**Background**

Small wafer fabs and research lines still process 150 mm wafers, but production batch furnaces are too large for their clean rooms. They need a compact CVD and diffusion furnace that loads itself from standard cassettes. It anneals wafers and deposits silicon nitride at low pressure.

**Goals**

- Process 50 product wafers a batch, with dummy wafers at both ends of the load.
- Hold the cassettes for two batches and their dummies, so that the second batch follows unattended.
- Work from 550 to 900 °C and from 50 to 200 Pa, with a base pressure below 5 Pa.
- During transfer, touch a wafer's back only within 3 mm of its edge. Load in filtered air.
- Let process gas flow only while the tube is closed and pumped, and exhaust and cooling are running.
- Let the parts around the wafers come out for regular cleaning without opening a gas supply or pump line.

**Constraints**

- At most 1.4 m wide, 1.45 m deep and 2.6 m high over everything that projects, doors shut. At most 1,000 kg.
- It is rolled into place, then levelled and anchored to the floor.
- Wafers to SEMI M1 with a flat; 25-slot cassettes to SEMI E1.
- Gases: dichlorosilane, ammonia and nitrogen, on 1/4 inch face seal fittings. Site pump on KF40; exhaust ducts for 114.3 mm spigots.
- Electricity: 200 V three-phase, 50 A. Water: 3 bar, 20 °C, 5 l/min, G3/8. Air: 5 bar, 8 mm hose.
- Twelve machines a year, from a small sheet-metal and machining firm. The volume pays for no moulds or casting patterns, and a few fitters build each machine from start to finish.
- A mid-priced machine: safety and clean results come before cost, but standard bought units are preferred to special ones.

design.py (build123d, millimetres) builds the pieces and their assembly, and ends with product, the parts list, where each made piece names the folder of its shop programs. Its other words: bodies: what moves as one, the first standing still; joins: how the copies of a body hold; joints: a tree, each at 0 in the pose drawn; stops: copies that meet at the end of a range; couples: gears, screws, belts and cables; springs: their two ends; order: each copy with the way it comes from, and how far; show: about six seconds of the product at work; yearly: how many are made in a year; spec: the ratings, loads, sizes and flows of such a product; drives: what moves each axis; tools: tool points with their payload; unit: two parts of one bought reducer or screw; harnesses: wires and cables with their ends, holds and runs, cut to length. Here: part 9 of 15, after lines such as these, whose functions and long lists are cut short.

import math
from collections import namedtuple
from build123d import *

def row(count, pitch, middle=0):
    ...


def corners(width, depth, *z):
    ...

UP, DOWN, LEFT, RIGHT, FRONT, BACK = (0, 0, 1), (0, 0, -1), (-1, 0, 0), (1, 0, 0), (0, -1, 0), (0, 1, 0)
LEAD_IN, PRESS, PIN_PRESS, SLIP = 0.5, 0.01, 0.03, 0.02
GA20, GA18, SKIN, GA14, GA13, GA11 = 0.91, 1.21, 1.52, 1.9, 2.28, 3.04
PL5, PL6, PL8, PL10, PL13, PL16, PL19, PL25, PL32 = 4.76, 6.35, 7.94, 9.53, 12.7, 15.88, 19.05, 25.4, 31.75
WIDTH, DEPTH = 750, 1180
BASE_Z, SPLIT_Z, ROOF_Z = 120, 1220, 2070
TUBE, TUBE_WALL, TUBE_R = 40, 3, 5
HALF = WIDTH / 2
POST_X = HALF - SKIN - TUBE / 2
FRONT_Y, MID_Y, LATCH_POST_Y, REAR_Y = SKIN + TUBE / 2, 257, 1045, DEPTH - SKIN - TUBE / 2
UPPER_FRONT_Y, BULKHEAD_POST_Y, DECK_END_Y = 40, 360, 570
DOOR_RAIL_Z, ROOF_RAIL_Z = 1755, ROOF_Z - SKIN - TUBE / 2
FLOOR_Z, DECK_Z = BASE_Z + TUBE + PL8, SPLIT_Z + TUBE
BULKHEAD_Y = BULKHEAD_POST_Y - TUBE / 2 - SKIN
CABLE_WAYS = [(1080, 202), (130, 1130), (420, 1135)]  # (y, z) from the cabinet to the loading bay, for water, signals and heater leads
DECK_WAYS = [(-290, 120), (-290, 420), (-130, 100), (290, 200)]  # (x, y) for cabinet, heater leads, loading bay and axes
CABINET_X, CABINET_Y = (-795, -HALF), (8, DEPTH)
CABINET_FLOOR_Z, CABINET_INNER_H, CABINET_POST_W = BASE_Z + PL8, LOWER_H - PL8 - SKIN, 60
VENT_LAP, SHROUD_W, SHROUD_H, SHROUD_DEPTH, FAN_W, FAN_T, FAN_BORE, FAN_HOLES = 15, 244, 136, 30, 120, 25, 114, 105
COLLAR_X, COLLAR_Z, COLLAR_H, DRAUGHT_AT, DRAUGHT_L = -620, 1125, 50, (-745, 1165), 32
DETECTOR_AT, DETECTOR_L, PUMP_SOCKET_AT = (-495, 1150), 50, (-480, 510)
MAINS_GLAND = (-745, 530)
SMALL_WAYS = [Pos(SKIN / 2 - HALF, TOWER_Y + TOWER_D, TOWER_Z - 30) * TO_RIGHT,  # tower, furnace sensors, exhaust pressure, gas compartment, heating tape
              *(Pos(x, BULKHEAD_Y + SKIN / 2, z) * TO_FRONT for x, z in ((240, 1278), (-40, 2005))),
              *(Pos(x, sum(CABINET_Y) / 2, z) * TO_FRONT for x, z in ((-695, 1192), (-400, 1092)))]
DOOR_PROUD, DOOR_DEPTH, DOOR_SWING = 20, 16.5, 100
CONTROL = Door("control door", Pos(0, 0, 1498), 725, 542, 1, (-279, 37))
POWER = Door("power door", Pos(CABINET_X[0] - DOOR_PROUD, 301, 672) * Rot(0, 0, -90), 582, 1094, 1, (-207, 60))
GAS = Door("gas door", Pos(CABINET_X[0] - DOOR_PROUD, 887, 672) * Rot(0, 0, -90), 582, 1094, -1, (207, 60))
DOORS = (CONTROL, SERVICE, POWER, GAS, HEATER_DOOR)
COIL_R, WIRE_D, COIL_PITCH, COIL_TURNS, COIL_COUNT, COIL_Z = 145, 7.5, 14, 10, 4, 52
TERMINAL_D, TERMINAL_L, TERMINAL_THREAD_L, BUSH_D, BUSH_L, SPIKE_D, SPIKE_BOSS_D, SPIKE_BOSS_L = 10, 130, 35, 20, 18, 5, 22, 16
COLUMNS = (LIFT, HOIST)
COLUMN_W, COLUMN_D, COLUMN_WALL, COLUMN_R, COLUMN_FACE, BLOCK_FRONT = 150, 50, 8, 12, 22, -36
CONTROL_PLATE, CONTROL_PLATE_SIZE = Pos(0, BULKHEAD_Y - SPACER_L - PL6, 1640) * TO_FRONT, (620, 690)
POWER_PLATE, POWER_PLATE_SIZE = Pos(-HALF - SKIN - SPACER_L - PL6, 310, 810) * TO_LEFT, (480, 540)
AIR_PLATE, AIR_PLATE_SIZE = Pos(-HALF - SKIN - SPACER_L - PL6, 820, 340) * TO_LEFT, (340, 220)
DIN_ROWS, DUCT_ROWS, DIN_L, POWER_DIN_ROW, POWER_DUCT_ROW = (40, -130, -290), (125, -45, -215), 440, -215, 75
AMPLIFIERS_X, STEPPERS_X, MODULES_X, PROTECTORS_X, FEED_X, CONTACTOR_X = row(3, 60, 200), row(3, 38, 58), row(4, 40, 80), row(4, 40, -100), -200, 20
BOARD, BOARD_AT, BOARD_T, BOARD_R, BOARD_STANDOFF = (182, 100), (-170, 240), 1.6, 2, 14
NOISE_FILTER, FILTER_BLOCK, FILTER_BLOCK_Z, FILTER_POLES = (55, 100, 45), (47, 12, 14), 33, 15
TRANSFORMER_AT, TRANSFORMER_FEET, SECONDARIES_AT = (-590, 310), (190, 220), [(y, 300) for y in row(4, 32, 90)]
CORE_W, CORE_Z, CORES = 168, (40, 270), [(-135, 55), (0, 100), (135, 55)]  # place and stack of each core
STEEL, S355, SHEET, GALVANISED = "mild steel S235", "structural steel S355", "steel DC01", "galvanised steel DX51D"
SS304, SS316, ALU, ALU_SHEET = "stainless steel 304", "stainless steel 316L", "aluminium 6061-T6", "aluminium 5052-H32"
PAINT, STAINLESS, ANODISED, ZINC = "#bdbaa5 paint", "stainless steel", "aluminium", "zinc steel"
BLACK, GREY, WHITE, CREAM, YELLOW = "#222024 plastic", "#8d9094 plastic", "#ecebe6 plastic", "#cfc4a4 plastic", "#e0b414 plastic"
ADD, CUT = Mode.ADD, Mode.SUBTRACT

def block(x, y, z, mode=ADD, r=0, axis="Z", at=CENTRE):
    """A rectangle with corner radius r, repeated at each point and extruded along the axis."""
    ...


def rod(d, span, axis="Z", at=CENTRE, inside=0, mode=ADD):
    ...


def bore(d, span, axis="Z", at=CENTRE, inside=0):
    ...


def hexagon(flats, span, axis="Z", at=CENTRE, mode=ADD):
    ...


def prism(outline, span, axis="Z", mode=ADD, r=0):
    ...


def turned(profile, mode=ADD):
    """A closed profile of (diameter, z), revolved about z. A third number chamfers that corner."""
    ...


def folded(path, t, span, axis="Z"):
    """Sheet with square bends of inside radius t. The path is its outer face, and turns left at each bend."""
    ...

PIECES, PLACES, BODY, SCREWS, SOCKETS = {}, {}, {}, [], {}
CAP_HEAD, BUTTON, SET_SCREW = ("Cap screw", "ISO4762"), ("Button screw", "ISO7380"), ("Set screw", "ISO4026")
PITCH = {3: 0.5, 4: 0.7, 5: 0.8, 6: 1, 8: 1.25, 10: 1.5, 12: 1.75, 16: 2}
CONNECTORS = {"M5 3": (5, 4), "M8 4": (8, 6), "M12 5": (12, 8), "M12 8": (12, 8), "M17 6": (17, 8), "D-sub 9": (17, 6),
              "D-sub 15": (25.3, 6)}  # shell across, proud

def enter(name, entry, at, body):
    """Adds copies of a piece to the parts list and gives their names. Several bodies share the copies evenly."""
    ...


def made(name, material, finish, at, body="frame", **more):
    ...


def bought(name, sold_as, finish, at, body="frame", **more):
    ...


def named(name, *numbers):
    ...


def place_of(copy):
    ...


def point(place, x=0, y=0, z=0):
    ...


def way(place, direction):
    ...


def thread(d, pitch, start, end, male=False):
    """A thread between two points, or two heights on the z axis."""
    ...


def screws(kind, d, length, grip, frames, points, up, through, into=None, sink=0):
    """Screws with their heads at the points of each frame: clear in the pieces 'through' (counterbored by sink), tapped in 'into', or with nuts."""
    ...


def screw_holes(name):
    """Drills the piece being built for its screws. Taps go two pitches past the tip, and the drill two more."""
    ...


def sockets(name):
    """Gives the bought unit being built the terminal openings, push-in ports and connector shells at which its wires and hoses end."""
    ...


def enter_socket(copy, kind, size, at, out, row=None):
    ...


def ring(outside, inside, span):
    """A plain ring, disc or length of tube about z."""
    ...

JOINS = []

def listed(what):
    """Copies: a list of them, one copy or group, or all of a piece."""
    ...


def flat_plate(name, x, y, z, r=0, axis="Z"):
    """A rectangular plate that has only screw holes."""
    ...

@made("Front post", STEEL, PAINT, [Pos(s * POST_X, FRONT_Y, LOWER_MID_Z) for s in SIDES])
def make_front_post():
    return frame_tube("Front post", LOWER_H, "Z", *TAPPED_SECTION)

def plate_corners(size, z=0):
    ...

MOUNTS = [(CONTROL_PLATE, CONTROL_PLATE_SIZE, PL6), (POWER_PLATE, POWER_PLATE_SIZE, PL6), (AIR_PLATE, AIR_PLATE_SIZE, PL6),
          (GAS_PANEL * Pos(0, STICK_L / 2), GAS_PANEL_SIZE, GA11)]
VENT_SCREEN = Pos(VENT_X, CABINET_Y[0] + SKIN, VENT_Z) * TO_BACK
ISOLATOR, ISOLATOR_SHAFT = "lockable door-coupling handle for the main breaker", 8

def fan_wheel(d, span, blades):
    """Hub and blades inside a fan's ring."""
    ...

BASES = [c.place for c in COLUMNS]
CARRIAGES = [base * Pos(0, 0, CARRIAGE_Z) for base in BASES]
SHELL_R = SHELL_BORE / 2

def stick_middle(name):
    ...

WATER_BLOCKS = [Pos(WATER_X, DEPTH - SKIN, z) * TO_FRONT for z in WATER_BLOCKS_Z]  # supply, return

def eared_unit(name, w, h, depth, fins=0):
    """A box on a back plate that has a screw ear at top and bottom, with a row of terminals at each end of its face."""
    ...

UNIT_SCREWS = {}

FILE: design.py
def eared(name, sold_as, finish, plate, at, h, grams):
    places = [PLACES[plate][0] * Pos(spot) for spot in at]
    entered = bought(name, sold_as, finish, places, grams=grams)
    UNIT_SCREWS[name] = screws(BUTTON, 4, 10, 3, places, [(0, y, 3) for y in row(2, h + 16)], UP, [name], plate)
    return entered


@made("Air plate", ALU_SHEET, "aluminium", AIR_PLATE)
def make_air_plate():
    return flat_plate("Air plate", *AIR_PLATE_SIZE, (-PL6, 0), 4)


@eared("Pilot valves", "manifold of ten solenoid pilot valves 24 V 0.4 W each", GREY, "Air plate", [(55, 0)], 70, 900)
def make_pilot_valves():
    with BuildPart() as p:
        add(eared_unit("Pilot valves", 170, 70, 30))
        block(13, 44, (30, 62), r=1, at=[(x, 0) for x in row(10, 16)])
    return p.part


@eared("Air regulator", "air filter regulator with gauge and pressure switch, 5 bar", GREY, "Air plate", [(-100, 0)], 150, 420)
def make_air_regulator():
    with BuildPart() as p:
        block(40, 178, (0, 3), r=2)
        block(42, 42, (3, 52), r=4)
        rod(36, (-72, 0), "Y", [(0, 28)])
        rod(30, (0, 62), "Y", [(0, 28)])
        rod(38, (52, 66))
        screw_holes("Air regulator")
        sockets("Air regulator")
    return p.part


WATER_BLOCK_SCREWS = screws(BUTTON, 5, 8, SKIN, WATER_BLOCKS, [(x, 0, -SKIN) for x in row(2, 44)], DOWN, ["Cabinet shell"], "Water block")


# ================================================================ Power and control gear
@made("Control plate", ALU_SHEET, "aluminium", CONTROL_PLATE)
def make_control_plate():
    with BuildPart() as p:
        block(*CONTROL_PLATE_SIZE, (-PL6, 0), r=4)
        bore(4.2, (-PL6, 0), at=[(BOARD_AT[0] + x, BOARD_AT[1] + y) for x, y in BOARD_HOLES])
        screw_holes("Control plate")
    return p.part


@made("Power plate", ALU_SHEET, "aluminium", POWER_PLATE)
def make_power_plate():
    return flat_plate("Power plate", *POWER_PLATE_SIZE, (-PL6, 0), 4)


@eared("Servo amplifier", "servo amplifier 200 V 400 W with safe torque off", BLACK, "Control plate", [(x, 245) for x in AMPLIFIERS_X], 150, 1000)
def make_servo_amplifier():
    return eared_unit("Servo amplifier", 40, 150, 135, fins=7)  # the robot turn's is the smallest model in the same case


@eared("Stepper driver", "stepper driver 24 V 2 A", BLACK, "Control plate", [(x, 245) for x in STEPPERS_X], 110, 250)
def make_stepper_driver():
    return eared_unit("Stepper driver", 34, 110, 85, fins=4)


@eared("Exhaust switch", "differential pressure switch 20 to 300 Pa, 24 V", GREY, "Control plate", [(-40, 245)], 60, 150)
def make_exhaust_switch():
    return eared_unit("Exhaust switch", 60, 60, 45)


@eared("Main breaker", "earth-leakage circuit breaker with rotary operator and shaft, 3 poles, 200 V 40 A", BLACK, "Power plate", [(-150, 180)], 130, 1200)
def make_main_breaker():
    end = POWER_PLATE.position.X - POWER.place.position.X - 32
    with BuildPart() as p:
        add(eared_unit("Main breaker", 75, 130, 70))
        block(60, 70, (70, 100), r=4)  # rotary operator
        rod(18, (100, end - 50))  # the shaft's steady tube
        block(ISOLATOR_SHAFT, ISOLATOR_SHAFT, (100, end))
        extrude(p.faces().sort_by(Axis.Z)[-1], 6, taper=25)
    return p.part


@eared("Heater contactor", "contactor, 3 poles with two-chamber terminals, 50 A, coil 24 V", GREY, "Power plate", [(-40, 180)], 100, 950)
def make_heater_contactor():
    return eared_unit("Heater contactor", 70, 100, 105)


MAINS_FILTER, FILTER_BLOCKS_AT = "mains filter 200 V with two 10 A fuses", [(0, y) for y in row(2, NOISE_FILTER[1] - FILTER_BLOCK[1])]


@eared("Noise filter", MAINS_FILTER, ZINC, "Power plate", [(70, 180)], NOISE_FILTER[1], 370)
def make_noise_filter():
    with BuildPart() as p:
        block(NOISE_FILTER[0], NOISE_FILTER[1] + 28, (0, 3), r=2)
        block(*NOISE_FILTER[:2], (3, NOISE_FILTER[2]))
        block(*FILTER_BLOCK[:2], (FILTER_BLOCK_Z - FILTER_BLOCK[2], NOISE_FILTER[2]), CUT, at=FILTER_BLOCKS_AT)
        rod(14, (NOISE_FILTER[2], NOISE_FILTER[2] + 4), at=[(x, 0) for x in row(2, 24)])  # fuse caps
        screw_holes("Noise filter")
    return p.part


@bought("Filter terminal block", MAINS_FILTER, BLACK, [PLACES["Noise filter"][0] * Pos(*at, FILTER_BLOCK_Z) for at in FILTER_BLOCKS_AT],
        material="PBT-GF30 V0", grams=15)
def make_filter_terminal_block():
    """The load side, then the line side. It keeps the live terminals off the earthed case."""
    with BuildPart() as p:
        block(*FILTER_BLOCK[:2], (-FILTER_BLOCK[2], 0))
        sockets("Filter terminal block")
    return p.part


@eared("Thyristor unit", "thyristor power controller 200 V 30 A with fuse and heat sink", BLACK, "Power plate", [(x, -55) for x in row(3, 110, -40)], 170, 1300)
def make_thyristor_unit():
    return eared_unit("Thyristor unit", 60, 170, 150, fins=8)


DIN_RAILS = [*(CONTROL_PLATE * Pos(0, y) for y in DIN_ROWS), POWER_PLATE * Pos(0, POWER_DIN_ROW)]
WIRE_DUCTS = [*(CONTROL_PLATE * Pos(0, y) for y in DUCT_ROWS), POWER_PLATE * Pos(0, POWER_DUCT_ROW)]
RISER_X = -250
RISER_DUCT = CONTROL_PLATE * Pos(RISER_X, DUCT_ROWS[1]) * Rot(0, 0, 90)
SLOTTED_DUCT = f"slotted wiring duct 40 x 60 x {DIN_L} with lid"


@bought("DIN rail", f"top-hat rail 35 x 7.5 x {DIN_L}, EN 60715", ZINC, DIN_RAILS, grams=145)
def make_din_rail():
    half = [(13.5, 0), (13.5, 6.5), (17.5, 6.5), (17.5, 7.5), (12.5, 7.5), (12.5, 1)]
    with BuildPart() as p:
        prism(half + [(-y, z) for y, z in half[::-1]], DIN_L, "X")
        screw_holes("DIN rail")
    return p.part


@bought("Wire duct", SLOTTED_DUCT, GREY, WIRE_DUCTS, material="PVC", grams=150)
def make_wire_duct(name="Wire duct"):
    with BuildPart() as p:
        block(DIN_L, 40, (0, 58))
        block(DIN_L, 36, (2, 58), CUT)
        block(10, 40, (12, 58), CUT, at=[(x, 0) for x in row(21, 20)])
        screw_holes(name)
    return p.part


@bought("Riser duct", SLOTTED_DUCT, GREY, RISER_DUCT, material="PVC", grams=130)
def make_riser_duct():
    with BuildPart() as p:
        add(make_wire_duct("Riser duct"))
        block(90, (-20, 0), (12, 58), CUT, at=[(x, 0) for x in row(3, 160)])  # fingers broken out where the other ducts meet it
    return p.part


@bought("Duct lid", SLOTTED_DUCT, GREY, [RISER_DUCT, *WIRE_DUCTS], material="PVC", grams=60)
def make_duct_lid():
    with BuildPart() as p:
        block(DIN_L, 43, (52, 60))
        block(DIN_L, 40, (52, 58), CUT)
    return p.part


RAIL_UNITS = {}


def on_rail(name, sold_as, finish, rail, xs, grams):
    RAIL_UNITS[name] = rail
    return bought(name, sold_as, finish, [DIN_RAILS[rail] * Pos(x, 0) for x in xs], grams=grams)


def rail_unit(name, w, h, depth, ways=1, lever=False, lamps=0):
    """A stepped housing whose foot clips behind the lips of a top-hat rail."""
    half = [(16.9, 5), (h / 2, 5), (h / 2, 0.7 * depth), (h / 2 - 14, 0.7 * depth), (h / 2 - 14, depth)]
    foot = [(17.6, 7.5), (17.6, 6.45), (16.9, 6.45)]
    with BuildPart() as p:
        prism(foot + half + [(-y, z) for y, z in (foot + half)[::-1]], w, "X")
        if ways > 1:
            block(0.6, h, (0.6 * depth, depth), CUT, at=[(x, 0) for x in row(ways - 1, w / ways)])
        if lever:
            prism([(-5, depth), (7, depth), (12, depth + 9), (7, depth + 9)], w - 6, "X")
        if lamps:
            block(3, 2, (depth - 1, depth), CUT, at=[(x, h / 2 - 22) for x in row(lamps, 6)])
        sockets(name)
    return p.part


@on_rail("Power supply", "power supply 200 V to 24 V 240 W, five outputs with electronic fuses of 2 to 3 A", ZINC, 0, [-185], 900)
def make_power_supply():
    return rail_unit("Power supply", 60, 100, 120, lamps=5)


@on_rail("PLC", "programmable controller 24 V 12 W, 32 inputs, 32 outputs in isolated groups with a common each, Ethernet", BLACK, 0, [-77], 600)
def make_plc():
    return rail_unit("PLC", 150, 90, 85, lamps=16)


@on_rail("PLC module", "PLC extension module 24 V 3 W (motion, thermocouple, analogue)", BLACK, 0, MODULES_X, 200)
def make_plc_module():
    return rail_unit("PLC module", 39.5, 90, 85, lamps=4)


@on_rail("Safety relay", "two-channel safety relay 24 V 3 W", YELLOW, 0, row(2, 23, 190), 210)
def make_safety_relay():
    return rail_unit("Safety relay", 22.5, 100, 110, lamps=3)


@on_rail("Circuit protector", "circuit protector, 2 poles, 200 V 5 A", WHITE, 1, PROTECTORS_X, 150)
def make_circuit_protector():
    return rail_unit("Circuit protector", 36, 80, 70, 2, lever=True)


@on_rail("Drive contactor", "contactor, 3 poles, 12 A, coil 24 V", GREY, 1, [CONTACTOR_X], 350)
def make_drive_contactor():
    return rail_unit("Drive contactor", 45, 80, 85, 3)


@on_rail("Feed terminals", "three terminal blocks 2.5 mm2, one of them earthed, with end stops", GREY, 1, [FEED_X], 45)
def make_feed_terminals():
    return rail_unit("Feed terminals", 25, 56, 46, 5)


@on_rail("Terminal strip", "strip of 110 two-tier spring terminal blocks 1.5 mm2, one bank in thermocouple alloys, with bridges and end stops", GREY, 2, [0], 850)
def make_terminal_strip():
    return rail_unit("Terminal strip", 400, 56, 46, 10)


@on_rail("Power terminals", "strip of 12 terminal blocks 16 mm2 with earth blocks and end stops", GREY, 3, [-100], 420)
def make_power_terminals():
    return rail_unit("Power terminals", 144, 60, 54, 12)


BOARD_HOLES = [(x, y) for x in row(3, BOARD[0] / 2 - 5) for y in row(2, BOARD[1] - 10)]
HEADERS_X, HEADER_Y = (-77, -63, 43), -40  # pin 1 of supply, loops and permits
FUSE_AT = (-81, -19)
BOARD_INPUTS = "LOOP SAFE LOOP TEMP LOOP FLOW FLOW WATER LOOP EXHAUST LOOP AIR LOOP TUBE".split()
BOARD_OUTPUTS = "HEAT 0V GAS 0V TUBE_OK AIR_OK EXHAUST_OK WATER_OK TEMP_OK SAFE_OK".split()


@bought("Standoff", f"STANDOFF M3x{BOARD_STANDOFF}", STAINLESS, [CONTROL_PLATE * Pos(BOARD_AT) * Pos(*at, -PL6) for at in BOARD_HOLES])
def make_standoff():
    return ring(4.2, 3, (0, BOARD_STANDOFF))


@made("Interlock board", "FR4", "green", CONTROL_PLATE * Pos(*BOARD_AT, BOARD_STANDOFF - PL6))
def make_interlock_board():
    with BuildPart() as p:
        block(*BOARD, (0, BOARD_T), r=BOARD_R)
        bore(2.7, (0, BOARD_T), at=[FUSE_AT])  # for the fuse holder's peg
        screw_holes("Interlock board")
    return p.part


@bought("Transformer", "bank of three single-phase dry transformers on one base, class H, loss 300 W: 2.5, 5 and 2.5 kVA, 200 V to 27, 54 and 27 V at 90 A",
        "#50463c paint", Pos(*TRANSFORMER_AT, CABINET_FLOOR_Z), grams=74000)
def make_transformer():
    """Each zone has a core of its own, so that it is fired alone. The secondaries are linked in series behind the four studs."""
    with BuildPart() as p:
        block(TRANSFORMER_FEET[0] + 24, 44, (0, 5), at=[(0, y) for y in row(2, TRANSFORMER_FEET[1])])
        for bearer in ((5, CORE_Z[0]), (CORE_Z[1], 320)):
            block(96, 380, bearer)
        for y, stack in CORES:
            block(CORE_W, stack, CORE_Z, at=[(0, y)])
            block(0.7 * CORE_W, stack + 50, (CORE_Z[0] + 35, CORE_Z[1] - 35), r=20, at=[(0, y)])  # windings
        rod(36, 8, "X", [(y, 332) for y in row(2, 200)], 20)  # lifting eyes
        block((-70, -48), 320, (275, 315))  # terminal board
        rod(8, (-84, -70), "X", SECONDARIES_AT)
        hexagon(13, (-80, -73), "X", SECONDARIES_AT)
        rod(6, (-201, -190), "Y", [(0, 300)])  # earth stud
        hexagon(10, (-197, -192), "Y", [(0, 300)])
        sockets("Transformer")
        screw_holes("Transformer")
    return p.part


@bought("Cabinet fan", f"guarded axial fan {FAN_W} x {FAN_T}, 24 V 6 W", BLACK, VENT_SCREEN * Pos(0, 0, SHROUD_DEPTH), grams=220)
def make_cabinet_fan():
    guard = (FAN_T - 2, FAN_T)
    with BuildPart() as p:
        block(FAN_W, FAN_W, (0, FAN_T), r=6)
        bore(FAN_BORE, (0, FAN_T))
        fan_wheel(FAN_BORE + 2, (2, FAN_T - 5), 7)
        for d in range(20, FAN_BORE, 16):
            rod(d, guard, inside=d - 4)
        block(FAN_W, 3, guard)
        block(3, FAN_W, guard)
        screw_holes("Cabinet fan")
    return p.part


@bought("Mains gland", "cable gland M32 x 1.5", BLACK, Pos(*MAINS_GLAND, CABINET_FLOOR_Z), grams=45, threads=[thread(32, 1.5, 0, -10, True)])
def make_mains_gland():
    with BuildPart() as p:
        turned([(0, -10), (32, -10), (32, 0), (36, 0), (36, 26), (28, 34), (0, 34)])
        hexagon(41, (0, 7))
        bore(19, (-10, 34))
    return p.part


PLATES = ["Control plate", "Power plate", "Air plate", "Gas panel"]
PLATE_SCREWS = [screws(BUTTON, 6, 16, t, frame, plate_corners(size), UP, [name], "Weld spacer") for name, (frame, size, t) in zip(PLATES, MOUNTS)]
DIN_SCREWS, WIRE_DUCT_SCREWS = ([screws(BUTTON, 4, 8, t, some, [(x, 0, t) for x in row(2, DIN_L - 40)], UP, [name], plate)
                                 for some, plate in ((places[:-1], "Control plate"), (places[-1:], "Power plate"))]
                                for name, places, t in (("DIN rail", DIN_RAILS, 1), ("Wire duct", WIRE_DUCTS, 2)))
RISER_SCREWS = screws(BUTTON, 4, 8, 2, RISER_DUCT, [(x, 0, 2) for x in row(2, DIN_L - 40)], UP, ["Riser duct"], "Control plate")
BOARD_SCREWS = screws(BUTTON, 3, 6, BOARD_T, PLACES["Standoff"], [(0, 0, BOARD_STANDOFF + BOARD_T)], UP, ["Interlock board"], "Standoff")
TRANSFORMER_BOLTS = screws(CAP_HEAD, 8, 22, 5, PLACES["Transformer"], corners(*TRANSFORMER_FEET, 5), UP, ["Transformer"], "Cabinet floor")
FAN_SCREWS = screws(CAP_HEAD, 4, 30, FAN_T, PLACES["Cabinet fan"], corners(FAN_HOLES, FAN_HOLES, FAN_T), UP, ["Cabinet fan"], "Fan shroud")


# ================================================================ Cable ways
RAIL_FOOT, RAIL_LEG, RAIL_SLOT, RAIL_SLOT_PITCH, LONG_RAIL_L, SHORT_RAIL_L = 20, 28, (40, 5), 50, 900, 400
BRIDGE_W, BRIDGE_SLOT, MOUNT_W, MOUNT_H = 10, (12, 8), 19, 5
MAST_W, MAST_D, MAST_H, MAST_FOOT, MAST_LANE, MAST_TIES = 144, 30, 520, 36, 40, range(120, 481, 120)
CHAIN, CHAIN_INSIDE, CHAIN_R, CHAIN_PITCH, CHAIN_LEG, CHAIN_Y = (24, 34), (19, 25), 55, 30, 360, -45
TONGUE_L, TONGUE_T, TOOTH_L = 58, 4, 14
CHEEK_X = -COLUMN_W / 2 - PL13
MAST_X = CHEEK_X - 2 * CHAIN_R - CHAIN[0]
STUD_D, STUD_FLANGE_T, LUG_T = 6, 2, 1.6
SHIELD_X, SHIELD_Z = (-MAST_D, 60), (260, 630)
FITTINGS, BRIDGES = {}, {}  # by the copy, and by the piece, that carries them


def spot(at, along, normal, frame=Pos()):
    """A place on a surface, with x along the cables and z off the surface."""
    return frame * Plane(at, x_dir=along, z_dir=normal).location


def fitting(name, holder, place, how):
    """One more copy of a small piece that is welded or glued to another."""
    copy, = enter(name, PIECES[name], place, BODY[holder])
    JOINS.append([copy, holder, how])
    FITTINGS.setdefault(holder, []).append(copy)
    return copy


def tie_bridges(name):
    """Cuts the pairs of slots for cable ties in the sheet being built."""
    for place in BRIDGES[name].values():
        with BuildSketch(Plane(place), mode=Mode.PRIVATE) as slots:
            with Locations(*[(0, y) for y in row(2, BRIDGE_W + BRIDGE_SLOT[1])]):
                RectangleRounded(*BRIDGE_SLOT, 2)
        extrude(slots.sketch, -PL8, mode=CUT)


@made("Long tie rail", SHEET, PAINT, [])
def make_long_tie_rail(length=LONG_RAIL_L):
    """An angle welded to a wall; the ties go through the slots and round the edge of its standing leg."""
    with BuildPart() as p:
        folded([(0, RAIL_LEG), (0, 0), (RAIL_FOOT, 0)], GA14, length, "X")
        block(RAIL_SLOT[0], (0, GA14), (-RAIL_SLOT[1], 0), CUT, r=2, axis="Y",
              at=[(x, RAIL_LEG - BRIDGE_W) for x in row(length // RAIL_SLOT_PITCH - 1, RAIL_SLOT_PITCH)])
    return p.part


@made("Short tie rail", SHEET, PAINT, [])
def make_short_tie_rail():
    return make_long_tie_rail(SHORT_RAIL_L)


@bought("Tie mount", f"self-adhesive cable tie mount {MOUNT_W} x {MOUNT_W}", WHITE, [], material="PA6", grams=1)
def make_tie_mount():
    with BuildPart() as p:
        block(MOUNT_W, MOUNT_W, (0, 1.6), r=2)
        block(10, 6, (1.6, MOUNT_H))
        block(5.5, 6, (1.6, MOUNT_H - 1.4), CUT)
    return p.part


@bought("Earth stud", f"weld-on earthing plate with M{STUD_D} stud, copper-plated steel", "copper", [], grams=14,
        threads=[thread(STUD_D, PITCH[STUD_D], STUD_FLANGE_T, 14, True)])
def make_earth_stud():
    """Capped while its sheet is coated, so that the lug lies on bare metal."""
    with BuildPart() as p:
        turned([(0, 0), (30, 0), (30, STUD_FLANGE_T), (STUD_D, STUD_FLANGE_T), (STUD_D, 14, LEAD_IN), (0, 14)])
    return p.part


@bought("Earth nut", f"serrated flange nut M{STUD_D}, DIN 6923, with locking teeth", ZINC, [], grams=3, threads=[thread(STUD_D, PITCH[STUD_D], 0, 6)])
def make_earth_nut():
    with BuildPart() as p:
        turned([(0, 0), (14.2, 0), (14.2, 1.1), (9, 2.2), (0, 2.2)])
        hexagon(10, (0, 6))
        bore(STUD_D, (0, 6))
    return p.part


MASTS = [*(base * Pos(MAST_X, CHAIN_Y + MAST_LANE, 0) for base in BASES), Pos(300, 1010, DECK_Z + PL8) * Rot(0, 0, 90)]
CHAIN_ENDS = [end for carriage in CARRIAGES for end in (carriage * Pos(MAST_X, CHAIN_Y, CHAIN_LEG), carriage * Pos(CHEEK_X, CHAIN_Y, 0) * Rot(0, 0, 180))]
ENERGY_CHAIN = f"clean-room energy chain {CHAIN_INSIDE[1]} x {CHAIN_INSIDE[0]} inside, bend radius {CHAIN_R}, with opening links and two end brackets"


@made("Cable mast", SS304, STAINLESS, MASTS)
def make_cable_mast():
    """An upright channel. Cables rise inside it, and beside each column the energy chain hangs from its face."""
    y = MAST_W / 2
    with BuildPart() as p:
        folded([(-MAST_D, -y), (0, -y), (0, y), (-MAST_D, y)], PL5, (50, MAST_H))
        folded([(-MAST_FOOT, 0), (0, 0), (0, 50)], PL5, MAST_W - 4 * PL5, "Y")
        tie_bridges("Cable mast")
        screw_holes("Cable mast")
    return p.part


@made("Chain shield", SS304, "polished stainless steel", MASTS[0] * Pos(0, -MAST_W / 2, 0))
def make_chain_shield():
    """Shades the lift's chain, cables and hoses from the hot boat and pedestal."""
    with BuildPart() as p:
        block(SHIELD_X, (-GA20, 0), SHIELD_Z, r=5, axis="Y")
    return p.part


@bought("Energy chain", ENERGY_CHAIN, BLACK, [carriage * Pos((CHEEK_X + MAST_X) / 2, CHAIN_Y, 0) for carriage in CARRIAGES], material="PA6", grams=190)
def make_energy_chain():
    with BuildPart() as p:
        with BuildSketch(mode=Mode.PRIVATE) as link:
            with Locations((-CHAIN_R, 0)):
                Rectangle(*CHAIN)
                Rectangle(*CHAIN_INSIDE, mode=CUT)
        extrude(link.sketch, CHAIN_LEG)
        revolve(link.sketch, Axis((0, 0, 0), FRONT), 180)
        with BuildSketch(Plane.XZ):  # gaps between the crossbars
            with Locations(*[(-CHAIN_R, z) for z in row(CHAIN_LEG // CHAIN_PITCH, CHAIN_PITCH, CHAIN_LEG / 2)]):
                Rectangle(CHAIN[0] + 2, 12)
            with PolarLocations(CHAIN_R, 6, 195, 180):
                Rectangle(CHAIN[0] + 2, 12)
        extrude(amount=CHAIN_INSIDE[1] / 2, both=True, mode=CUT)
    return p.part


@bought("Chain end", ENERGY_CHAIN, BLACK, CHAIN_ENDS, [body for column in COLUMNS for body in ("frame", column.name)], material="PA6", grams=13)
def make_chain_end():
    """The last link, with a tongue for two screws and a tooth for the cable tie."""
    with BuildPart() as p:
        block((0, CHAIN[0]), CHAIN[1], (0, 22))
        block(*CHAIN_INSIDE, (0, 22), CUT, at=[(CHAIN[0] / 2, 0)])
        block((0, TONGUE_T), CHAIN[1], (22, TONGUE_L - TOOTH_L))
        block((2, TONGUE_T), BRIDGE_W, (TONGUE_L - TOOTH_L, TONGUE_L))
        screw_holes("Chain end")
    return p.part


MAST_BOLTS = [screws(BUTTON, 6, 12, PL5, masts, [(12 - MAST_FOOT, y, PL5) for y in row(2, 48)], UP, ["Cable mast"], plate)
              for masts, plate in ((MASTS[:2], "Floor plate"), (MASTS[2], "Heater plate"))]
TONGUE_HOLES = [(TONGUE_T, y, 34) for y in row(2, 24)]
FIXED_END_SCREWS = screws(BUTTON, 4, 8, TONGUE_T, CHAIN_ENDS[::2], TONGUE_HOLES, RIGHT, ["Chain end"], "Cable mast")
MOVING_END_SCREWS = [screws(BUTTON, 4, 10, TONGUE_T, end, TONGUE_HOLES, RIGHT, ["Chain end"], cheek)
                     for end, cheek in zip(CHAIN_ENDS[1::2], ("Lift cheek", "Robot cheek"))]


def tie_rail(size, holder, at, along, normal):
    return fitting(f"{size} tie rail", f"{holder}-1", spot(at, along, normal), "weld")


def earth_stud(holder, at, along, normal):
    holder, place = listed(holder)[0], spot(at, along, normal)
    stud = fitting("Earth stud", holder, place, "weld")
    FITTINGS[holder] += enter("Earth nut", PIECES["Earth nut"], place * Pos(0, 0, STUD_FLANGE_T + LUG_T), BODY[stud])
    return stud


WALL_X, CABINET_WALL_X, PARTITION_Y = HALF - SKIN, -HALF - SKIN, sum(CABINET_Y) / 2
RIGHT_RISER = tie_rail("Long", "Lower right skin", (WALL_X, 210, 700), UP, LEFT)
LEFT_RISER = tie_rail("Long", "Lower left skin", (-WALL_X, 74, 700), DOWN, RIGHT)
DRIVES_RISER = tie_rail("Short", "Upper right skin", (WALL_X, 210, 1550), UP, LEFT)
DRIVES_RAIL = fitting("Short tie rail", "Cross rail-7", spot((100, UPPER_FRONT_Y + TUBE / 2, DOOR_RAIL_Z + 10), RIGHT, BACK), "weld")
HINGE_RISER = tie_rail("Short", "Upper right skin", (WALL_X, 120, 1500), UP, LEFT)
DOOR_RAIL = tie_rail("Short", "Control door", (158, SKIN, 1500), UP, BACK)
TOWER_RISER = tie_rail("Short", "Upper left skin", (-WALL_X, 200, 1600), DOWN, RIGHT)
TAPS_RAIL = tie_rail("Short", "Upper left skin", (-WALL_X, 590, 1335), BACK, RIGHT)
TAPS_RISER = tie_rail("Short", "Upper left skin", (-WALL_X, 650, 1700), UP, RIGHT)
POWER_RISER = tie_rail("Long", "Cabinet partition", (-560, PARTITION_Y - SKIN / 2, 700), UP, FRONT)
CORNER_RISER = tie_rail("Long", "Cabinet shell", (-430, CABINET_Y[0] + SKIN, 700), DOWN, BACK)
LOW_RAILS = [tie_rail("Short", "Cabinet shell", (CABINET_WALL_X, y, 490), BACK, LEFT) for y in (300, 850)]
TOP_TIE_RAILS = [tie_rail("Short", "Cabinet top", (-690, y, SPLIT_Z - SKIN), BACK, DOWN) for y in (300, 850)]
REAR_RISER = tie_rail("Long", "Cabinet shell", (-420, DEPTH - SKIN, 700), DOWN, FRONT)


# ================================================================ Wiring and hoses
Cable = namedtuple("Cable", "kind d")
WIRE_ACROSS = {0.5: 1.7, 1.5: 3, 4: 4.1, 6: 4.8, 10: 6.5, 35: 8.2}
CORE_COLOURS = "brown blue black white grey pink violet red orange yellow green".split()
AIR_TUBE, HOSE, PAIR = Cable("PU hose", 4), Cable("PU hose", 8), Cable("0.14 screened twisted pair cable", 3.2)
SENSOR_CABLE, MOVING_SENSOR_CABLE, SWITCH_CABLE = Cable("0.14 cable", 3.2), Cable("0.14 robot cable", 3.2), Cable("0.25 cable", 4.6)
FAN_CABLE, WATER_HOSE = Cable("0.5 cable", 4.8), Cable("convoluted PTFE hose", 8)
THERMOCOUPLE = Cable("0.14 PTFE type R compensating cable", 4.2)
R_PAIR, K_PAIR = (Cable(f"0.14 screened PTFE type {alloy} compensating cable", 3.2) for alloy in "RK")
BUS, BUS_CABLE, PILOTS = "+24V_GAS 0V_GAS BUS+ BUS-", Cable("0.34 screened twisted pair cable", 5.5), " ".join(f"PILOT{k}" for k in range(1, 11))
MOTOR_CABLE, ENCODER_CABLE, STEPPER_CABLE = Cable("0.5 screened cable 600 V", 7.4), Cable("0.14 screened robot cable", 5), Cable("0.25 robot cable", 4.8)
ENCODER, SHUTTER_COILS = "5V GND DATA+ DATA- BAT+ BAT-", "SHUTTER_A1 SHUTTER_A2 SHUTTER_B1 SHUTTER_B2"
PILOT_PORTS = row(10, 16)
TIE_SPAN, FIELD_WIRED = 140, ("ferrule", "M5", "M8", "M12", "D-sub")
HARNESSES = []
FREE_LENGTHS = {  # of the bent spans of each harness, in the order of its runs
    "Supply": [31, 640],
    "Feeder": [245, 215],
    "Breaker link": [245, 225],
    "Zones": [205, 165, 205],
    "Primaries": [185, 190, 135, 175],
    "Heater leads": [725, 270, 355, 205, 320, 240, 295, 270, 270, 265],
    "Earth": [205, 300, 250, 205, 285, 355],
    "Heater door earth": [330, 115],
    "Filter earth": [250],
    "Tower": [275, 220, 300],
    "Cabinet": [195, 220, 245, 300, 130, 185, 265, 360, 235, 110, 310, 185, 235, 400, 220, 300, 140, 275, 105, 61, 205, 85, 160, 48, 48, 230, 410, 190, 315,
                310, 245],
    "Loading bay": [140, 155, 140, 195, 110, 260, 130, 145, 145, 80, 135, 110, 80, 215, 80, 135, 110, 115, 235, 145, 135],
    "Furnace sensors": [250, 200, 240, 140, 230, 155, 165, 185, 170, 130, 230, 125, 165, 175, 145, 90, 310],
    "Axes": [225, 200, 190, 235, 260, 245, 245, 205, 165, 165, 205, 165, 205, 275, 335, 220, 205, 252, 140, 145, 215, 270, 200, 170, 230, 140, 240, 280,
             135, 130, 205, 270, 335, 170, 230, 235, 240, 280, 135, 195, 175, 275, 150, 105, 455, 315, 235, 335, 275, 135, 190, 190, 175, 49, 70, 85, 115,
             85, 80],
    "Air supply": [250],
    "Pilot supply": [49],
    "Exhaust sensing": [110],
    "Pilot air": [235, 195, 110, 50, 50, 50, 210, 110, 50, 50, 50, 125, 285, 145, 155, 165, 180, 190, 205, 245, 235, 250, 255],
    "Flange water": [285, 560, 240, 675],
    "Panel": [85, 85, 130, 85, 130, 85, 130, 85, 130, 105, 51, 55, 105, 125, 100, 65, 60, 100, 100, 56, 100, 56, 175, 130, 170, 130, 61, 130, 190, 95, 120,
              95, 120, 65, 110, 62, 110, 65, 110, 64, 115, 65, 110, 140, 130, 200, 63, 237, 149, 455, 115, 105, 145, 115, 160, 115, 160, 200, 160, 190, 145,
              200, 320],
    "Control feed": [580, 335, 360, 210, 190],
}


class Harness:
    """A tree of runs between holds and ends, and the wires, cables and hoses that follow it."""

    def __init__(self, name):
        self.name, self.ends, self.holds, self.seats, self.runs, self.wires, self.cables, self.laid = name, {}, {}, {}, [], [], [], []
        HARNESSES.append(self)

    def end(self, name, copy, by, at, out, row=None, **more):
        """A plug, terminal or fitting, in the coordinates of its piece."""
        place = place_of(copy)
        if by in CONNECTORS:
            enter_socket(copy, by, CONNECTORS[by][0], at, out, row)
            at = Vector(at) + Vector(out) * CONNECTORS[by][1]
        self.ends[name] = {"on": copy, "by": by, "at": point(place, *at), "out": way(place, out), **({"row": way(place, row)} if row else {}), **more}
        if by.startswith(FIELD_WIRED):
            self.ends[name]["fitted_in_place"] = True
        return name

    def terminals(self, name, copy, at, out, count, pitch=5, tiers=1, row=RIGHT, **more):
        """Screw or spring terminals in one or two tiers, for wires with ferrules."""
        columns, across_row = math.ceil(count / tiers), Vector(out).cross(Vector(row))
        pins = [Vector(at) + Vector(row) * pitch * (k % columns - (columns - 1) / 2) + across_row * 7 * (k // columns - (tiers - 1) / 2) for k in range(count)]
        for pin in pins:
            enter_socket(copy, "ferrule", 3 if pitch < 10 else 5.5, pin, out, row)
        return self.end(name, copy, "ferrule", at, out, row, pins={str(k): point(place_of(copy), *pin) for k, pin in enumerate(pins, 1)}, **more)

    def port(self, name, copy, hose, at, out):
        enter_socket(copy, "fitting", hose.d, at, out)
        return self.end(name, copy, "fitting", at, out)

    def lug(self, name, stud):
        return self.end(name, stud, f"ring M{STUD_D}", (0, 0, STUD_FLANGE_T), RIGHT, UP)

    def fork(self, at, along, frame=Pos(), **held):
        """A loose breakout, unless a word says what holds it."""
        name = f"h{len(self.holds) + 1}"
        self.holds[name] = {**held, "at": point(frame, *at), "along": way(frame, along)}
        return name

    def tie(self, holder, place):
        name = self.fork((0, 0, 0), RIGHT, place, tie=holder)
        self.seats[name] = place
        return name

    def bridge(self, holder, *where):
        place = spot(*where)
        in_piece = place_of(holder).inverse() * place
        BRIDGES.setdefault(holder.rpartition("-")[0], {})[str(point(in_piece))] = in_piece
        return self.tie(holder, place)

    def mount(self, holder, *where):
        place = spot(*where)
        return self.tie(fitting("Tie mount", holder, place, "glue"), place * Pos(0, 0, MOUNT_H))

    def rail(self, rail, *stations, over_foot=False):
        """A run along a tie rail, tied where the product's coordinate has these values, and between those that lie far apart."""
        place = place_of(rail)
        heading = Vector(way(place, RIGHT))
        between = [a + RAIL_SLOT_PITCH * int((b - a) / 2 / RAIL_SLOT_PITCH) for a, b in zip(stations, stations[1:]) if abs(b - a) > TIE_SPAN]
        ties = {}
        for station in sorted([*stations, *between]):
            seat = (station * sum(heading) - place.position.dot(heading), GA14 * over_foot, RAIL_LEG - BRIDGE_W / 2)
            ties[station] = self.tie(rail, spot(seat, RIGHT, BACK if over_foot else FRONT, place))
        self.run(*ties.values())
        return [ties[station] for station in stations]

    def mast(self, k):
        return self.run(*(self.bridge(f"Cable mast-{k + 1}", (-PL5, MAST_LANE, z), UP, LEFT, MASTS[k]) for z in MAST_TIES))

    def socket(self, name, copy, at, out):
        return self.end(name, copy, "M8 4", at, out, keyed="by its length and sleeve")

    def run(self, *via, **more):
        """Ends and holds in turn; between them the points where the fitter leads the bundle, and a free length if it needs slack."""
        if len(via) > 1:
            self.runs.append((via, more))
        return via

    def wire(self, net, a, b, mm2, colour, amps=0):
        self.wires.append([net, a, b, f"{mm2} mm2 {'green-yellow' if net == 'PE' else colour}", *[amps] * (amps > 0 and net != "PE")])
        self.laid.append((a.rpartition(".")[0], b.rpartition(".")[0], WIRE_ACROSS[mm2]))

    def cable(self, cable, a, b, nets="", amps=0.02, pins_a=(), pins_b=()):
        """A cable whose cores go to pins 1, 2, ... unless others are named; without nets, a hose."""
        nets = nets.split()
        cores = [[net, str(pins_a[k] if pins_a else k + 1), str(pins_b[k] if pins_b else k + 1),
                  *(["green-yellow"] if net == "PE" else [CORE_COLOURS[k % len(CORE_COLOURS)], amps])]
                 for k, net in enumerate(nets)]
        self.cables.append({"kind": f"{len(nets)}x{cable.kind}" if nets else cable.kind, "d": cable.d, "from": a, "to": b,
                            **({"cores": cores} if nets else {})})
        self.laid.append((a, b, cable.d))

    def spans(self):
        """Each stretch from one end or hold to the next: its start, what lies between, its end and its run's words."""
        for via, more in self.runs:
            stops = [k for k, step in enumerate(via) if isinstance(step, str)]
            yield from ((via[a], via[a + 1:b], via[b], more) for a, b in zip(stops, stops[1:]))

    def contents(self):
        """The diameters of what lies in each span."""
        neighbours, found = {}, {}
        for a, _, b, _ in self.spans():
            neighbours.setdefault(a, []).append(b)
            neighbours.setdefault(b, []).append(a)

        def follow(here, goal, d, came_from=None):
            for onward in neighbours[here] if here != goal else ():
                if onward != came_from and follow(onward, goal, d, here):
                    found.setdefault(frozenset((here, onward)), []).append(d)
                    return True
            return here == goal

        for a, b, d in self.laid:
            follow(a, b, d)
        return found

    def in_line(self, a, between, b):
        """Whether a span runs straight from one hold to the next."""
        if between or a in self.ends or b in self.ends:
            return False
        start, end = (self.seats[hold].position if hold in self.seats else Vector(self.holds[hold]["at"]) for hold in (a, b))
        return all((end - start).cross(Vector(self.holds[hold]["along"])).length < 0.1 for hold in (a, b))

    def entry(self, after):
        contents, bent, runs = self.contents(), iter(FREE_LENGTHS.get(self.name, ())), []
        for hold, seat in self.seats.items():
            bundle = max(math.hypot(*inside) * (1.2 if len(inside) > 1 else 1) for span, inside in contents.items() if hold in span)
            self.holds[hold]["at"] = point(seat, z=round(bundle / 2 + 0.4, 1))
        for a, between, b, more in self.spans():
            points = [list(step) for step in between if not isinstance(step, int)]
            if self.in_line(a, between, b):
                length = math.ceil(round(math.dist(self.holds[a]["at"], self.holds[b]["at"]), 2))
            else:
                length = between[0] if len(points) < len(between) else next(bent, 0)
            tied = not more and length > TIE_SPAN and len(contents[frozenset((a, b))]) > 1
            runs.append({"via": [a, length, *points, b], **more, **({"cover": "ties"} if tied else {})})
        return {"name": self.name, "after": after, "ends": self.ends, "holds": self.holds, "runs": runs, "wires": self.wires, "cables": self.cables}


# ---------------------------------------------------------------- Mains and heater
PHASES, PHASE_COLOURS = ("R", "S", "T"), ("red", "white", "blue")
ZONE_PHASES = [(0, 1), (2, 1), (2, 0)]  # R-S, T-S, T-R: neighbouring zones lie 60 degrees apart, so that a shared tap carries no more than one zone


def wire_mains():
    """From the gland to the terminals, the breaker, the heater contactor and the controls' filter."""
    supply = Harness("Supply")
    supply.run(supply.end("site", "Mains gland-1", "open", (0, 0, -10), UP),
               supply.fork((*MAINS_GLAND, CABINET_FLOOR_Z + 20), UP, by="Mains gland-1"), (-700, 535, 380),
               (-500, 520, 450), supply.terminals("terminals", "Power terminals-1", (-42, -30, 24), FRONT, 4, 12))
    supply.cable(Cable("10 flex cable 600 V", 19), "site", "terminals", "R S T PE", 40)

    feeder = Harness("Feeder")
    feeder.run(feeder.terminals("terminals", "Power terminals-1", (-48, 23, 37.8), UP, 3, 12), (riser := feeder.rail(POWER_RISER, 750, 900, 1050))[0])
    feeder.run(riser[-1], (-500, 545, 1100), feeder.terminals("breaker", "Main breaker-1", (0, 59, 58), UP, 3, 25))
    link = Harness("Breaker link")
    link.run(link.terminals("breaker", "Main breaker-1", (0, -59, 58), UP, 3, 25), (-545, 420, 960),
             link.terminals("contactor", "Heater contactor-1", (0, 44, 93), UP, 3, 20), cover="ties")
    link.run("contactor", (-545, 295, 1034), link.terminals("filter", "Filter terminal block-2", (-FILTER_POLES / 2, 0, 0), UP, 2, FILTER_POLES), cover="ties")
    for k, (phase, colour) in enumerate(zip(PHASES, PHASE_COLOURS), 1):
        feeder.wire(phase, f"terminals.{k}", f"breaker.{k}", 10, f"{colour} silicone 600 V", 40)
        link.wire(f"{phase}1", f"breaker.{k}", f"contactor.{k}", 10, f"{colour} silicone 600 V", 40)
        if k < 3:
            link.wire(f"{phase}1", f"contactor.{k}", f"filter.{k}", 10, f"{colour} silicone 600 V", 10)


def wire_heater():
    """Each zone lies between two phases: thyristor unit, transformer, element."""
    zones, primaries = Harness("Zones"), Harness("Primaries")
    from_contactor = zones.terminals("contactor", "Heater contactor-1", (0, -44, 93), UP, 3, 20)
    to_transformer = primaries.run(primaries.terminals("transformer", "Transformer-1", (-59, -60, 315), UP, 6, 16, row=BACK),
                                   primaries.fork((-560, 340, 560), (0.7, 0.3, 0.65)), cover="ties")[-1]
    for k, unit in enumerate(named("Thyristor unit")):
        zones.run(from_contactor, zones.terminals(f"zone {k + 1}", unit, (0, 79, 138), UP, 2, 20), cover="ties")
        primaries.run(to_transformer, primaries.terminals(f"zone {k + 1}", unit, (0, -85, 100), FRONT, 2, 20), cover="ties")
        for pole, phase in enumerate(ZONE_PHASES[k]):
            zones.wire(f"{PHASES[phase]}2", f"contactor.{phase + 1}", f"zone {k + 1}.{pole + 1}", 10, f"{PHASE_COLOURS[phase]} silicone 600 V", (13, 25, 13)[k])
            primaries.wire(f"ZONE{k + 1}{'UV'[pole]}", f"zone {k + 1}.{pole + 1}", f"transformer.{2 * k + pole + 1}", 6,
                           "black silicone 600 V", (13, 25, 13)[k])

    leads = Harness("Heater leads")
    riser, upper = leads.rail(POWER_RISER, 600, 800, 1000, over_foot=True), leads.rail(TAPS_RISER, 1550, 1650, 1800)
    lower = leads.rail(TAPS_RAIL, 540, 690, over_foot=True)
    leads.run(riser[-1], (-540, 520, 1150), (-HALF, *CABLE_WAYS[2]), (*DECK_WAYS[1], DECK_Z), lower[0])
    leads.run(lower[0], upper[0])
    for k, (terminal, start) in enumerate(zip(named("Element terminal"), (lower[1], lower[1], *upper[1:])), 1):
        leads.run(leads.end(f"tap {k}", "Transformer-1", "ring M8", (-70, *SECONDARIES_AT[k - 1]), UP, LEFT), (-570, 540, 510), riser[0])
        leads.run(start, leads.end(f"element {k}", terminal, "ring M10", (0, 0, SHELL_R + GA18 + BUSH_L + 10.4 - COIL_R), BACK, UP))
        leads.wire(f"TAP{k}", f"tap {k}.1", f"element {k}.1", 35, "white PTFE", 90)

def wire_earth():
    """From the earth terminal to the cabinet, the transformer and both frames, with straps over the hinges."""
    earth = Harness("Earth")
    earth.terminals("terminals", "Power terminals-1", (12, -30, 24), FRONT, 1)
    for name, holder, *where in (("cabinet", "Cabinet shell", (-520, CABINET_Y[0] + SKIN, 520), UP, BACK),
                                 ("lower frame", "Lower left skin", (-WALL_X, 200, 1060), UP, RIGHT),
                                 ("upper frame", "Upper left skin", (-WALL_X, 130, 1380), DOWN, RIGHT)):
        earth.lug(name, earth_stud(holder, *where))
    earth.run("terminals", (-424, 305, 478), (low := earth.rail(LOW_RAILS[0], 250, 200, over_foot=True))[0])
    earth.run(low[-1], (-480, 70, 580), "cabinet")
    earth.run("cabinet", (-580, 80, 560), earth.end("transformer", "Transformer-1", "ring M6", (0, -190, 300), UP, FRONT))
    earth.run("cabinet", (riser := earth.rail(CORNER_RISER, 700, 850, 1000, over_foot=True))[0])
    earth.run(riser[-1], (-HALF, 148, 1122), "lower frame")
    earth.run("lower frame", (-320, 170, 1170), (-305, 140, DECK_Z), "upper frame")
    for a, b in (("terminals", "cabinet"), ("cabinet", "transformer"), ("cabinet", "lower frame"), ("lower frame", "upper frame")):
        earth.wire("PE", f"{a}.1", f"{b}.1", 10, "")
    for name, slack, low, *studs in (
            ("Control door", 260, (310, 60, 1290), ("Upper right skin", (WALL_X, 82, 1400), DOWN, LEFT), ("Control door", (295, SKIN, 1400), DOWN, BACK)),
            ("Power door", 280, (-760, 70, 800), ("Cabinet shell", (-730, CABINET_Y[0] + SKIN, 920), DOWN, BACK),
             ("Power door", (CABINET_X[0] - DOOR_PROUD + SKIN, 90, 920), DOWN, RIGHT)),
            ("Service door", 260, (350, 320, 960), ("Mid post-2", (POST_X, MID_Y + TUBE / 2, 1090), DOWN, BACK),
             ("Service door", (HALF + DOOR_PROUD - SKIN, 330, 1090), DOWN, LEFT)),
            ("Gas door", 260, (-772, 1110, 1010), ("Cabinet shell", (-765, DEPTH - SKIN, 1115), DOWN, FRONT),
             ("Gas door", (CABINET_X[0] - DOOR_PROUD + SKIN, 1098, 1115), DOWN, RIGHT)),
            ("Heater door", 300, (340, 420, 1380), ("Bulkhead", (310, BULKHEAD_Y + SKIN, 1500), DOWN, BACK),
             ("Heater door", (HALF + DOOR_PROUD - SKIN, 480, 1500), DOWN, LEFT))):
        strap = Harness(f"{name} earth")
        strap.run(strap.lug("frame", earth_stud(*studs[0])), slack, low, strap.lug("door", earth_stud(*studs[1])))
        strap.wire("PE", "frame.1", "door.1", 4, "")
    on_deck = strap.bridge("Deck sheet-1", (190, 470, DECK_Z + SKIN), BACK, UP)  # the heater shares its door's stud
    strap.run("frame", on_deck, strap.lug("heater", earth_stud("Heater plate", (190, DECK_END_Y + 18, DECK_Z + PL8), FRONT, UP)))
    strap.wire("PE", "frame.1", "heater.1", 10, "")
    strap = Harness("Filter earth")
    strap.run(strap.lug("cabinet", earth_stud("Cabinet shell", (CABINET_WALL_X, 290, 1135), FRONT, LEFT)), (-440, 222, 1120), (-492, 222, 1065),
              strap.terminals("filter", "Filter terminal block-2", (FILTER_POLES, 0, 0), UP, 1, FILTER_POLES))
    strap.wire("PE", "cabinet.1", "filter.1", 6, "")


# ---------------------------------------------------------------- Field cables
# They end on the lower side of the terminal strip, in banks. Terminals of one net in a bank are bridged.
# Bank 7 takes the thermocouples; its blocks are of their alloys, so that each cold junction lies at its instrument.
BANKS_X, BANK_TERMINALS, BANK_PITCH = row(10, 40), 22, 3.5
FIELD_NETS = [[] for _ in BANKS_X]


def strip_bank(harness, bank):
    return harness.terminals(f"X{bank}", "Terminal strip-1", (BANKS_X[bank - 1], -21, 32.2), UP, BANK_TERMINALS, BANK_PITCH, 2)


def field(harness, bank, end, nets, cable, amps=0.02):
    first = len(FIELD_NETS[bank - 1]) + 1
    FIELD_NETS[bank - 1] += nets.split()
    harness.cable(cable, f"X{bank}", end, nets, amps, range(first, len(FIELD_NETS[bank - 1]) + 1))


def guard(loop, k):
    """The nets of the k-th switch in both channels of a safety loop."""
    return " ".join(f"{loop}_{channel}{n}" for channel in "AB" for n in (k, k + 1))


def door_switch(harness, k):
    return harness.socket(DOORS[k].name, f"Door switch-{k + 1}", (0, 0, -30), DOWN)


def wire_tower():
    """The signal tower and the control door's switch."""
    tower = Harness("Tower")
    riser = tower.rail(TOWER_RISER, 1450, 1600, 1750)
    tower.run(strip_bank(tower, 1), (-280, 220, 1340), riser[0])
    tower.run(riser[1], door_switch(tower, 0))
    tower.run(riser[2], point(SMALL_WAYS[0]), tower.end("tower", "Tower base-1", "lead", (0, 0, 0), DOWN))
    field(tower, 1, CONTROL.name, guard("STOP", 1), SWITCH_CABLE)
    field(tower, 1, "tower", "GREEN 0V AMBER RED", SWITCH_CABLE, 0.1)

def wire_cabinet():
    """Signals and 24 V to the power and gas compartments."""
    cabinet = Harness("Cabinet")
    riser = cabinet.rail(CORNER_RISER, 1050, 950, 750, 600)
    low = [cabinet.rail(rail, *ys) for rail, ys in zip(LOW_RAILS, ((150, 300, 450), (700, 850, 1000)))]
    high = [cabinet.rail(rail, *ys) for rail, ys in zip(TOP_TIE_RAILS, ((150, 400), (700, 800, 900)))]
    on_deck = cabinet.bridge("Deck sheet-1", (-210, 140, DECK_Z + SKIN), RIGHT, UP)
    for bank in (2, 3, 4):
        cabinet.run(on_deck, strip_bank(cabinet, bank))
    inside = cabinet.fork((-400, 114, 1132), (-0.92, -0.35, -0.18))
    cabinet.run(on_deck, (*DECK_WAYS[0], DECK_Z), (-312, 122, 1165), inside, riser[0])
    cabinet.run(riser[-1], low[0][0])
    cabinet.run(low[0][-1], point(PLACES["Sheet grommet"][-1]), low[1][0])
    cabinet.run(inside, (-600, 92, 1170), high[0][0])
    cabinet.run(riser[0], (-432, 56, 1000), (-490, 55, 985), cabinet.end("fan", "Cabinet fan-1", "lead", (-40, -FAN_W / 2, FAN_T / 2), FRONT))
    cabinet.run(high[0][1], door_switch(cabinet, 2))
    cabinet.run(high[0][1], point(SMALL_WAYS[3]), high[1][0])
    cabinet.run(high[1][1], door_switch(cabinet, 3))
    cabinet.run(high[1][1], cabinet.end("gauge", "Pressure gauge-1", "D-sub 9", (0, 0, -115), DOWN, RIGHT))
    nodes = [cabinet.end(f"flow controller {k}", copy, "M12 5", (0, -112, stick_middle("Flow controller")), FRONT, keyed="in order along the bus")
             for k, copy in enumerate(named("Flow controller"), 1)]
    nodes.append(cabinet.end("throttle", "Throttle valve-1", "M12 5", (-120, 0, 40), UP, keyed="last on the bus"))
    cabinet.run(high[1][2], nodes[0], *(step for node in nodes[1:-1] for step in (240, node)), nodes[-1])
    cabinet.run(low[1][0], cabinet.end("pilot valves", "Pilot valves-1", "D-sub 15", (85, 0, 16), RIGHT, BACK))
    cabinet.run(low[1][1], cabinet.socket("air switch", "Air regulator-1", (14, 21, 45), BACK))
    by_water = cabinet.run(low[1][2], cabinet.mount("Cabinet shell-1", (-510, DEPTH - SKIN, 380), LEFT, FRONT))[-1]
    in_duct = cabinet.run(*(cabinet.fork((x, 0, 20), RIGHT, WIRE_DUCTS[-1]) for x in (210, 100, -20)), **{"in": "Wire duct-4"})
    cabinet.run(riser[1], in_duct[0], cover="ties")
    cabinet.run(in_duct[2], cabinet.terminals("contactor", "Heater contactor-1", (0, -50, 24), FRONT, 4))
    field(cabinet, 2, "pilot valves", f"0V {PILOTS}", Cable("0.14 cable", 5.8), 0.2)
    field(cabinet, 2, "air switch", "LOOP AIR", SENSOR_CABLE)
    field(cabinet, 2, "fan", "+24V_FAN 0V_FAN", FAN_CABLE, 0.25)
    field(cabinet, 3, nodes[0], BUS, BUS_CABLE, 1.5)
    for a, b in zip(nodes, nodes[1:]):
        cabinet.cable(BUS_CABLE, a, b, BUS, 1.4)
    field(cabinet, 3, "gauge", "+24V_GAS 0V_GAS GAUGE+ GAUGE-", BUS_CABLE, 0.5)
    for k, nets in enumerate(("LOOP FLOW", "FLOW WATER"), 1):
        field(cabinet, 3, cabinet.run(by_water, cabinet.socket(f"flow switch {k}", f"Flow switch-{k}", (0, 24, 25), BACK))[-1], nets, SENSOR_CABLE)
    field(cabinet, 3, "contactor", "HEAT 0V STOP_RESET STOP_CHECK", SWITCH_CABLE, 0.25)
    for k, (start, x) in enumerate((((in_duct[2], point(WIRE_DUCTS[-1], -125, 0, 20)), 10), ((in_duct[2],), 0), ((in_duct[1],), 10)), 1):
        field(cabinet, 4, cabinet.run(*start, cabinet.terminals(f"zone {k}", f"Thyristor unit-{k}", (x, 85, 24), BACK, 2))[-1], f"FIRE{k}+ FIRE{k}-", PAIR)
    for k, door in ((2, POWER), (3, GAS)):
        field(cabinet, 4, door.name, guard("STOP", k), SWITCH_CABLE)
    field(cabinet, 4, cabinet.run(high[1][2], cabinet.socket("draught switch", "Draught switch-1", (0, 0, -DRAUGHT_L), DOWN))[-1], "LOOP DRAUGHT", SENSOR_CABLE)
    for bank, start, name, at, out, nets, cable in (
            (2, low[1][0], "Tube switch", (0, 0, 76), UP, "+24V_IN 0V_IN SEALED VACUUM ATMOSPHERE", SWITCH_CABLE),
            (2, low[1][2], "Pump socket", (0, 0, -12), DOWN, "VACUUM PUMPED", SENSOR_CABLE),
            (3, high[1][2], "Gas detector", (0, 16, -DETECTOR_L), DOWN, "+24V_IN 0V_IN PUMPED TUBE", SWITCH_CABLE)):
        cabinet.run(start, cabinet.end(name.lower(), f"{name}-1", "M12 5", at, out, keyed="by its length and sleeve"))
        field(cabinet, bank, name.lower(), nets, cable, 0.15)
    for k in (1, 2):
        cabinet.run(by_water, cabinet.socket(f"water valve {k}", f"Water valve-{k}", (0, -42, 25), FRONT))
        field(cabinet, 4, f"water valve {k}", "WATER_OFF 0V", SENSOR_CABLE, 0.2)
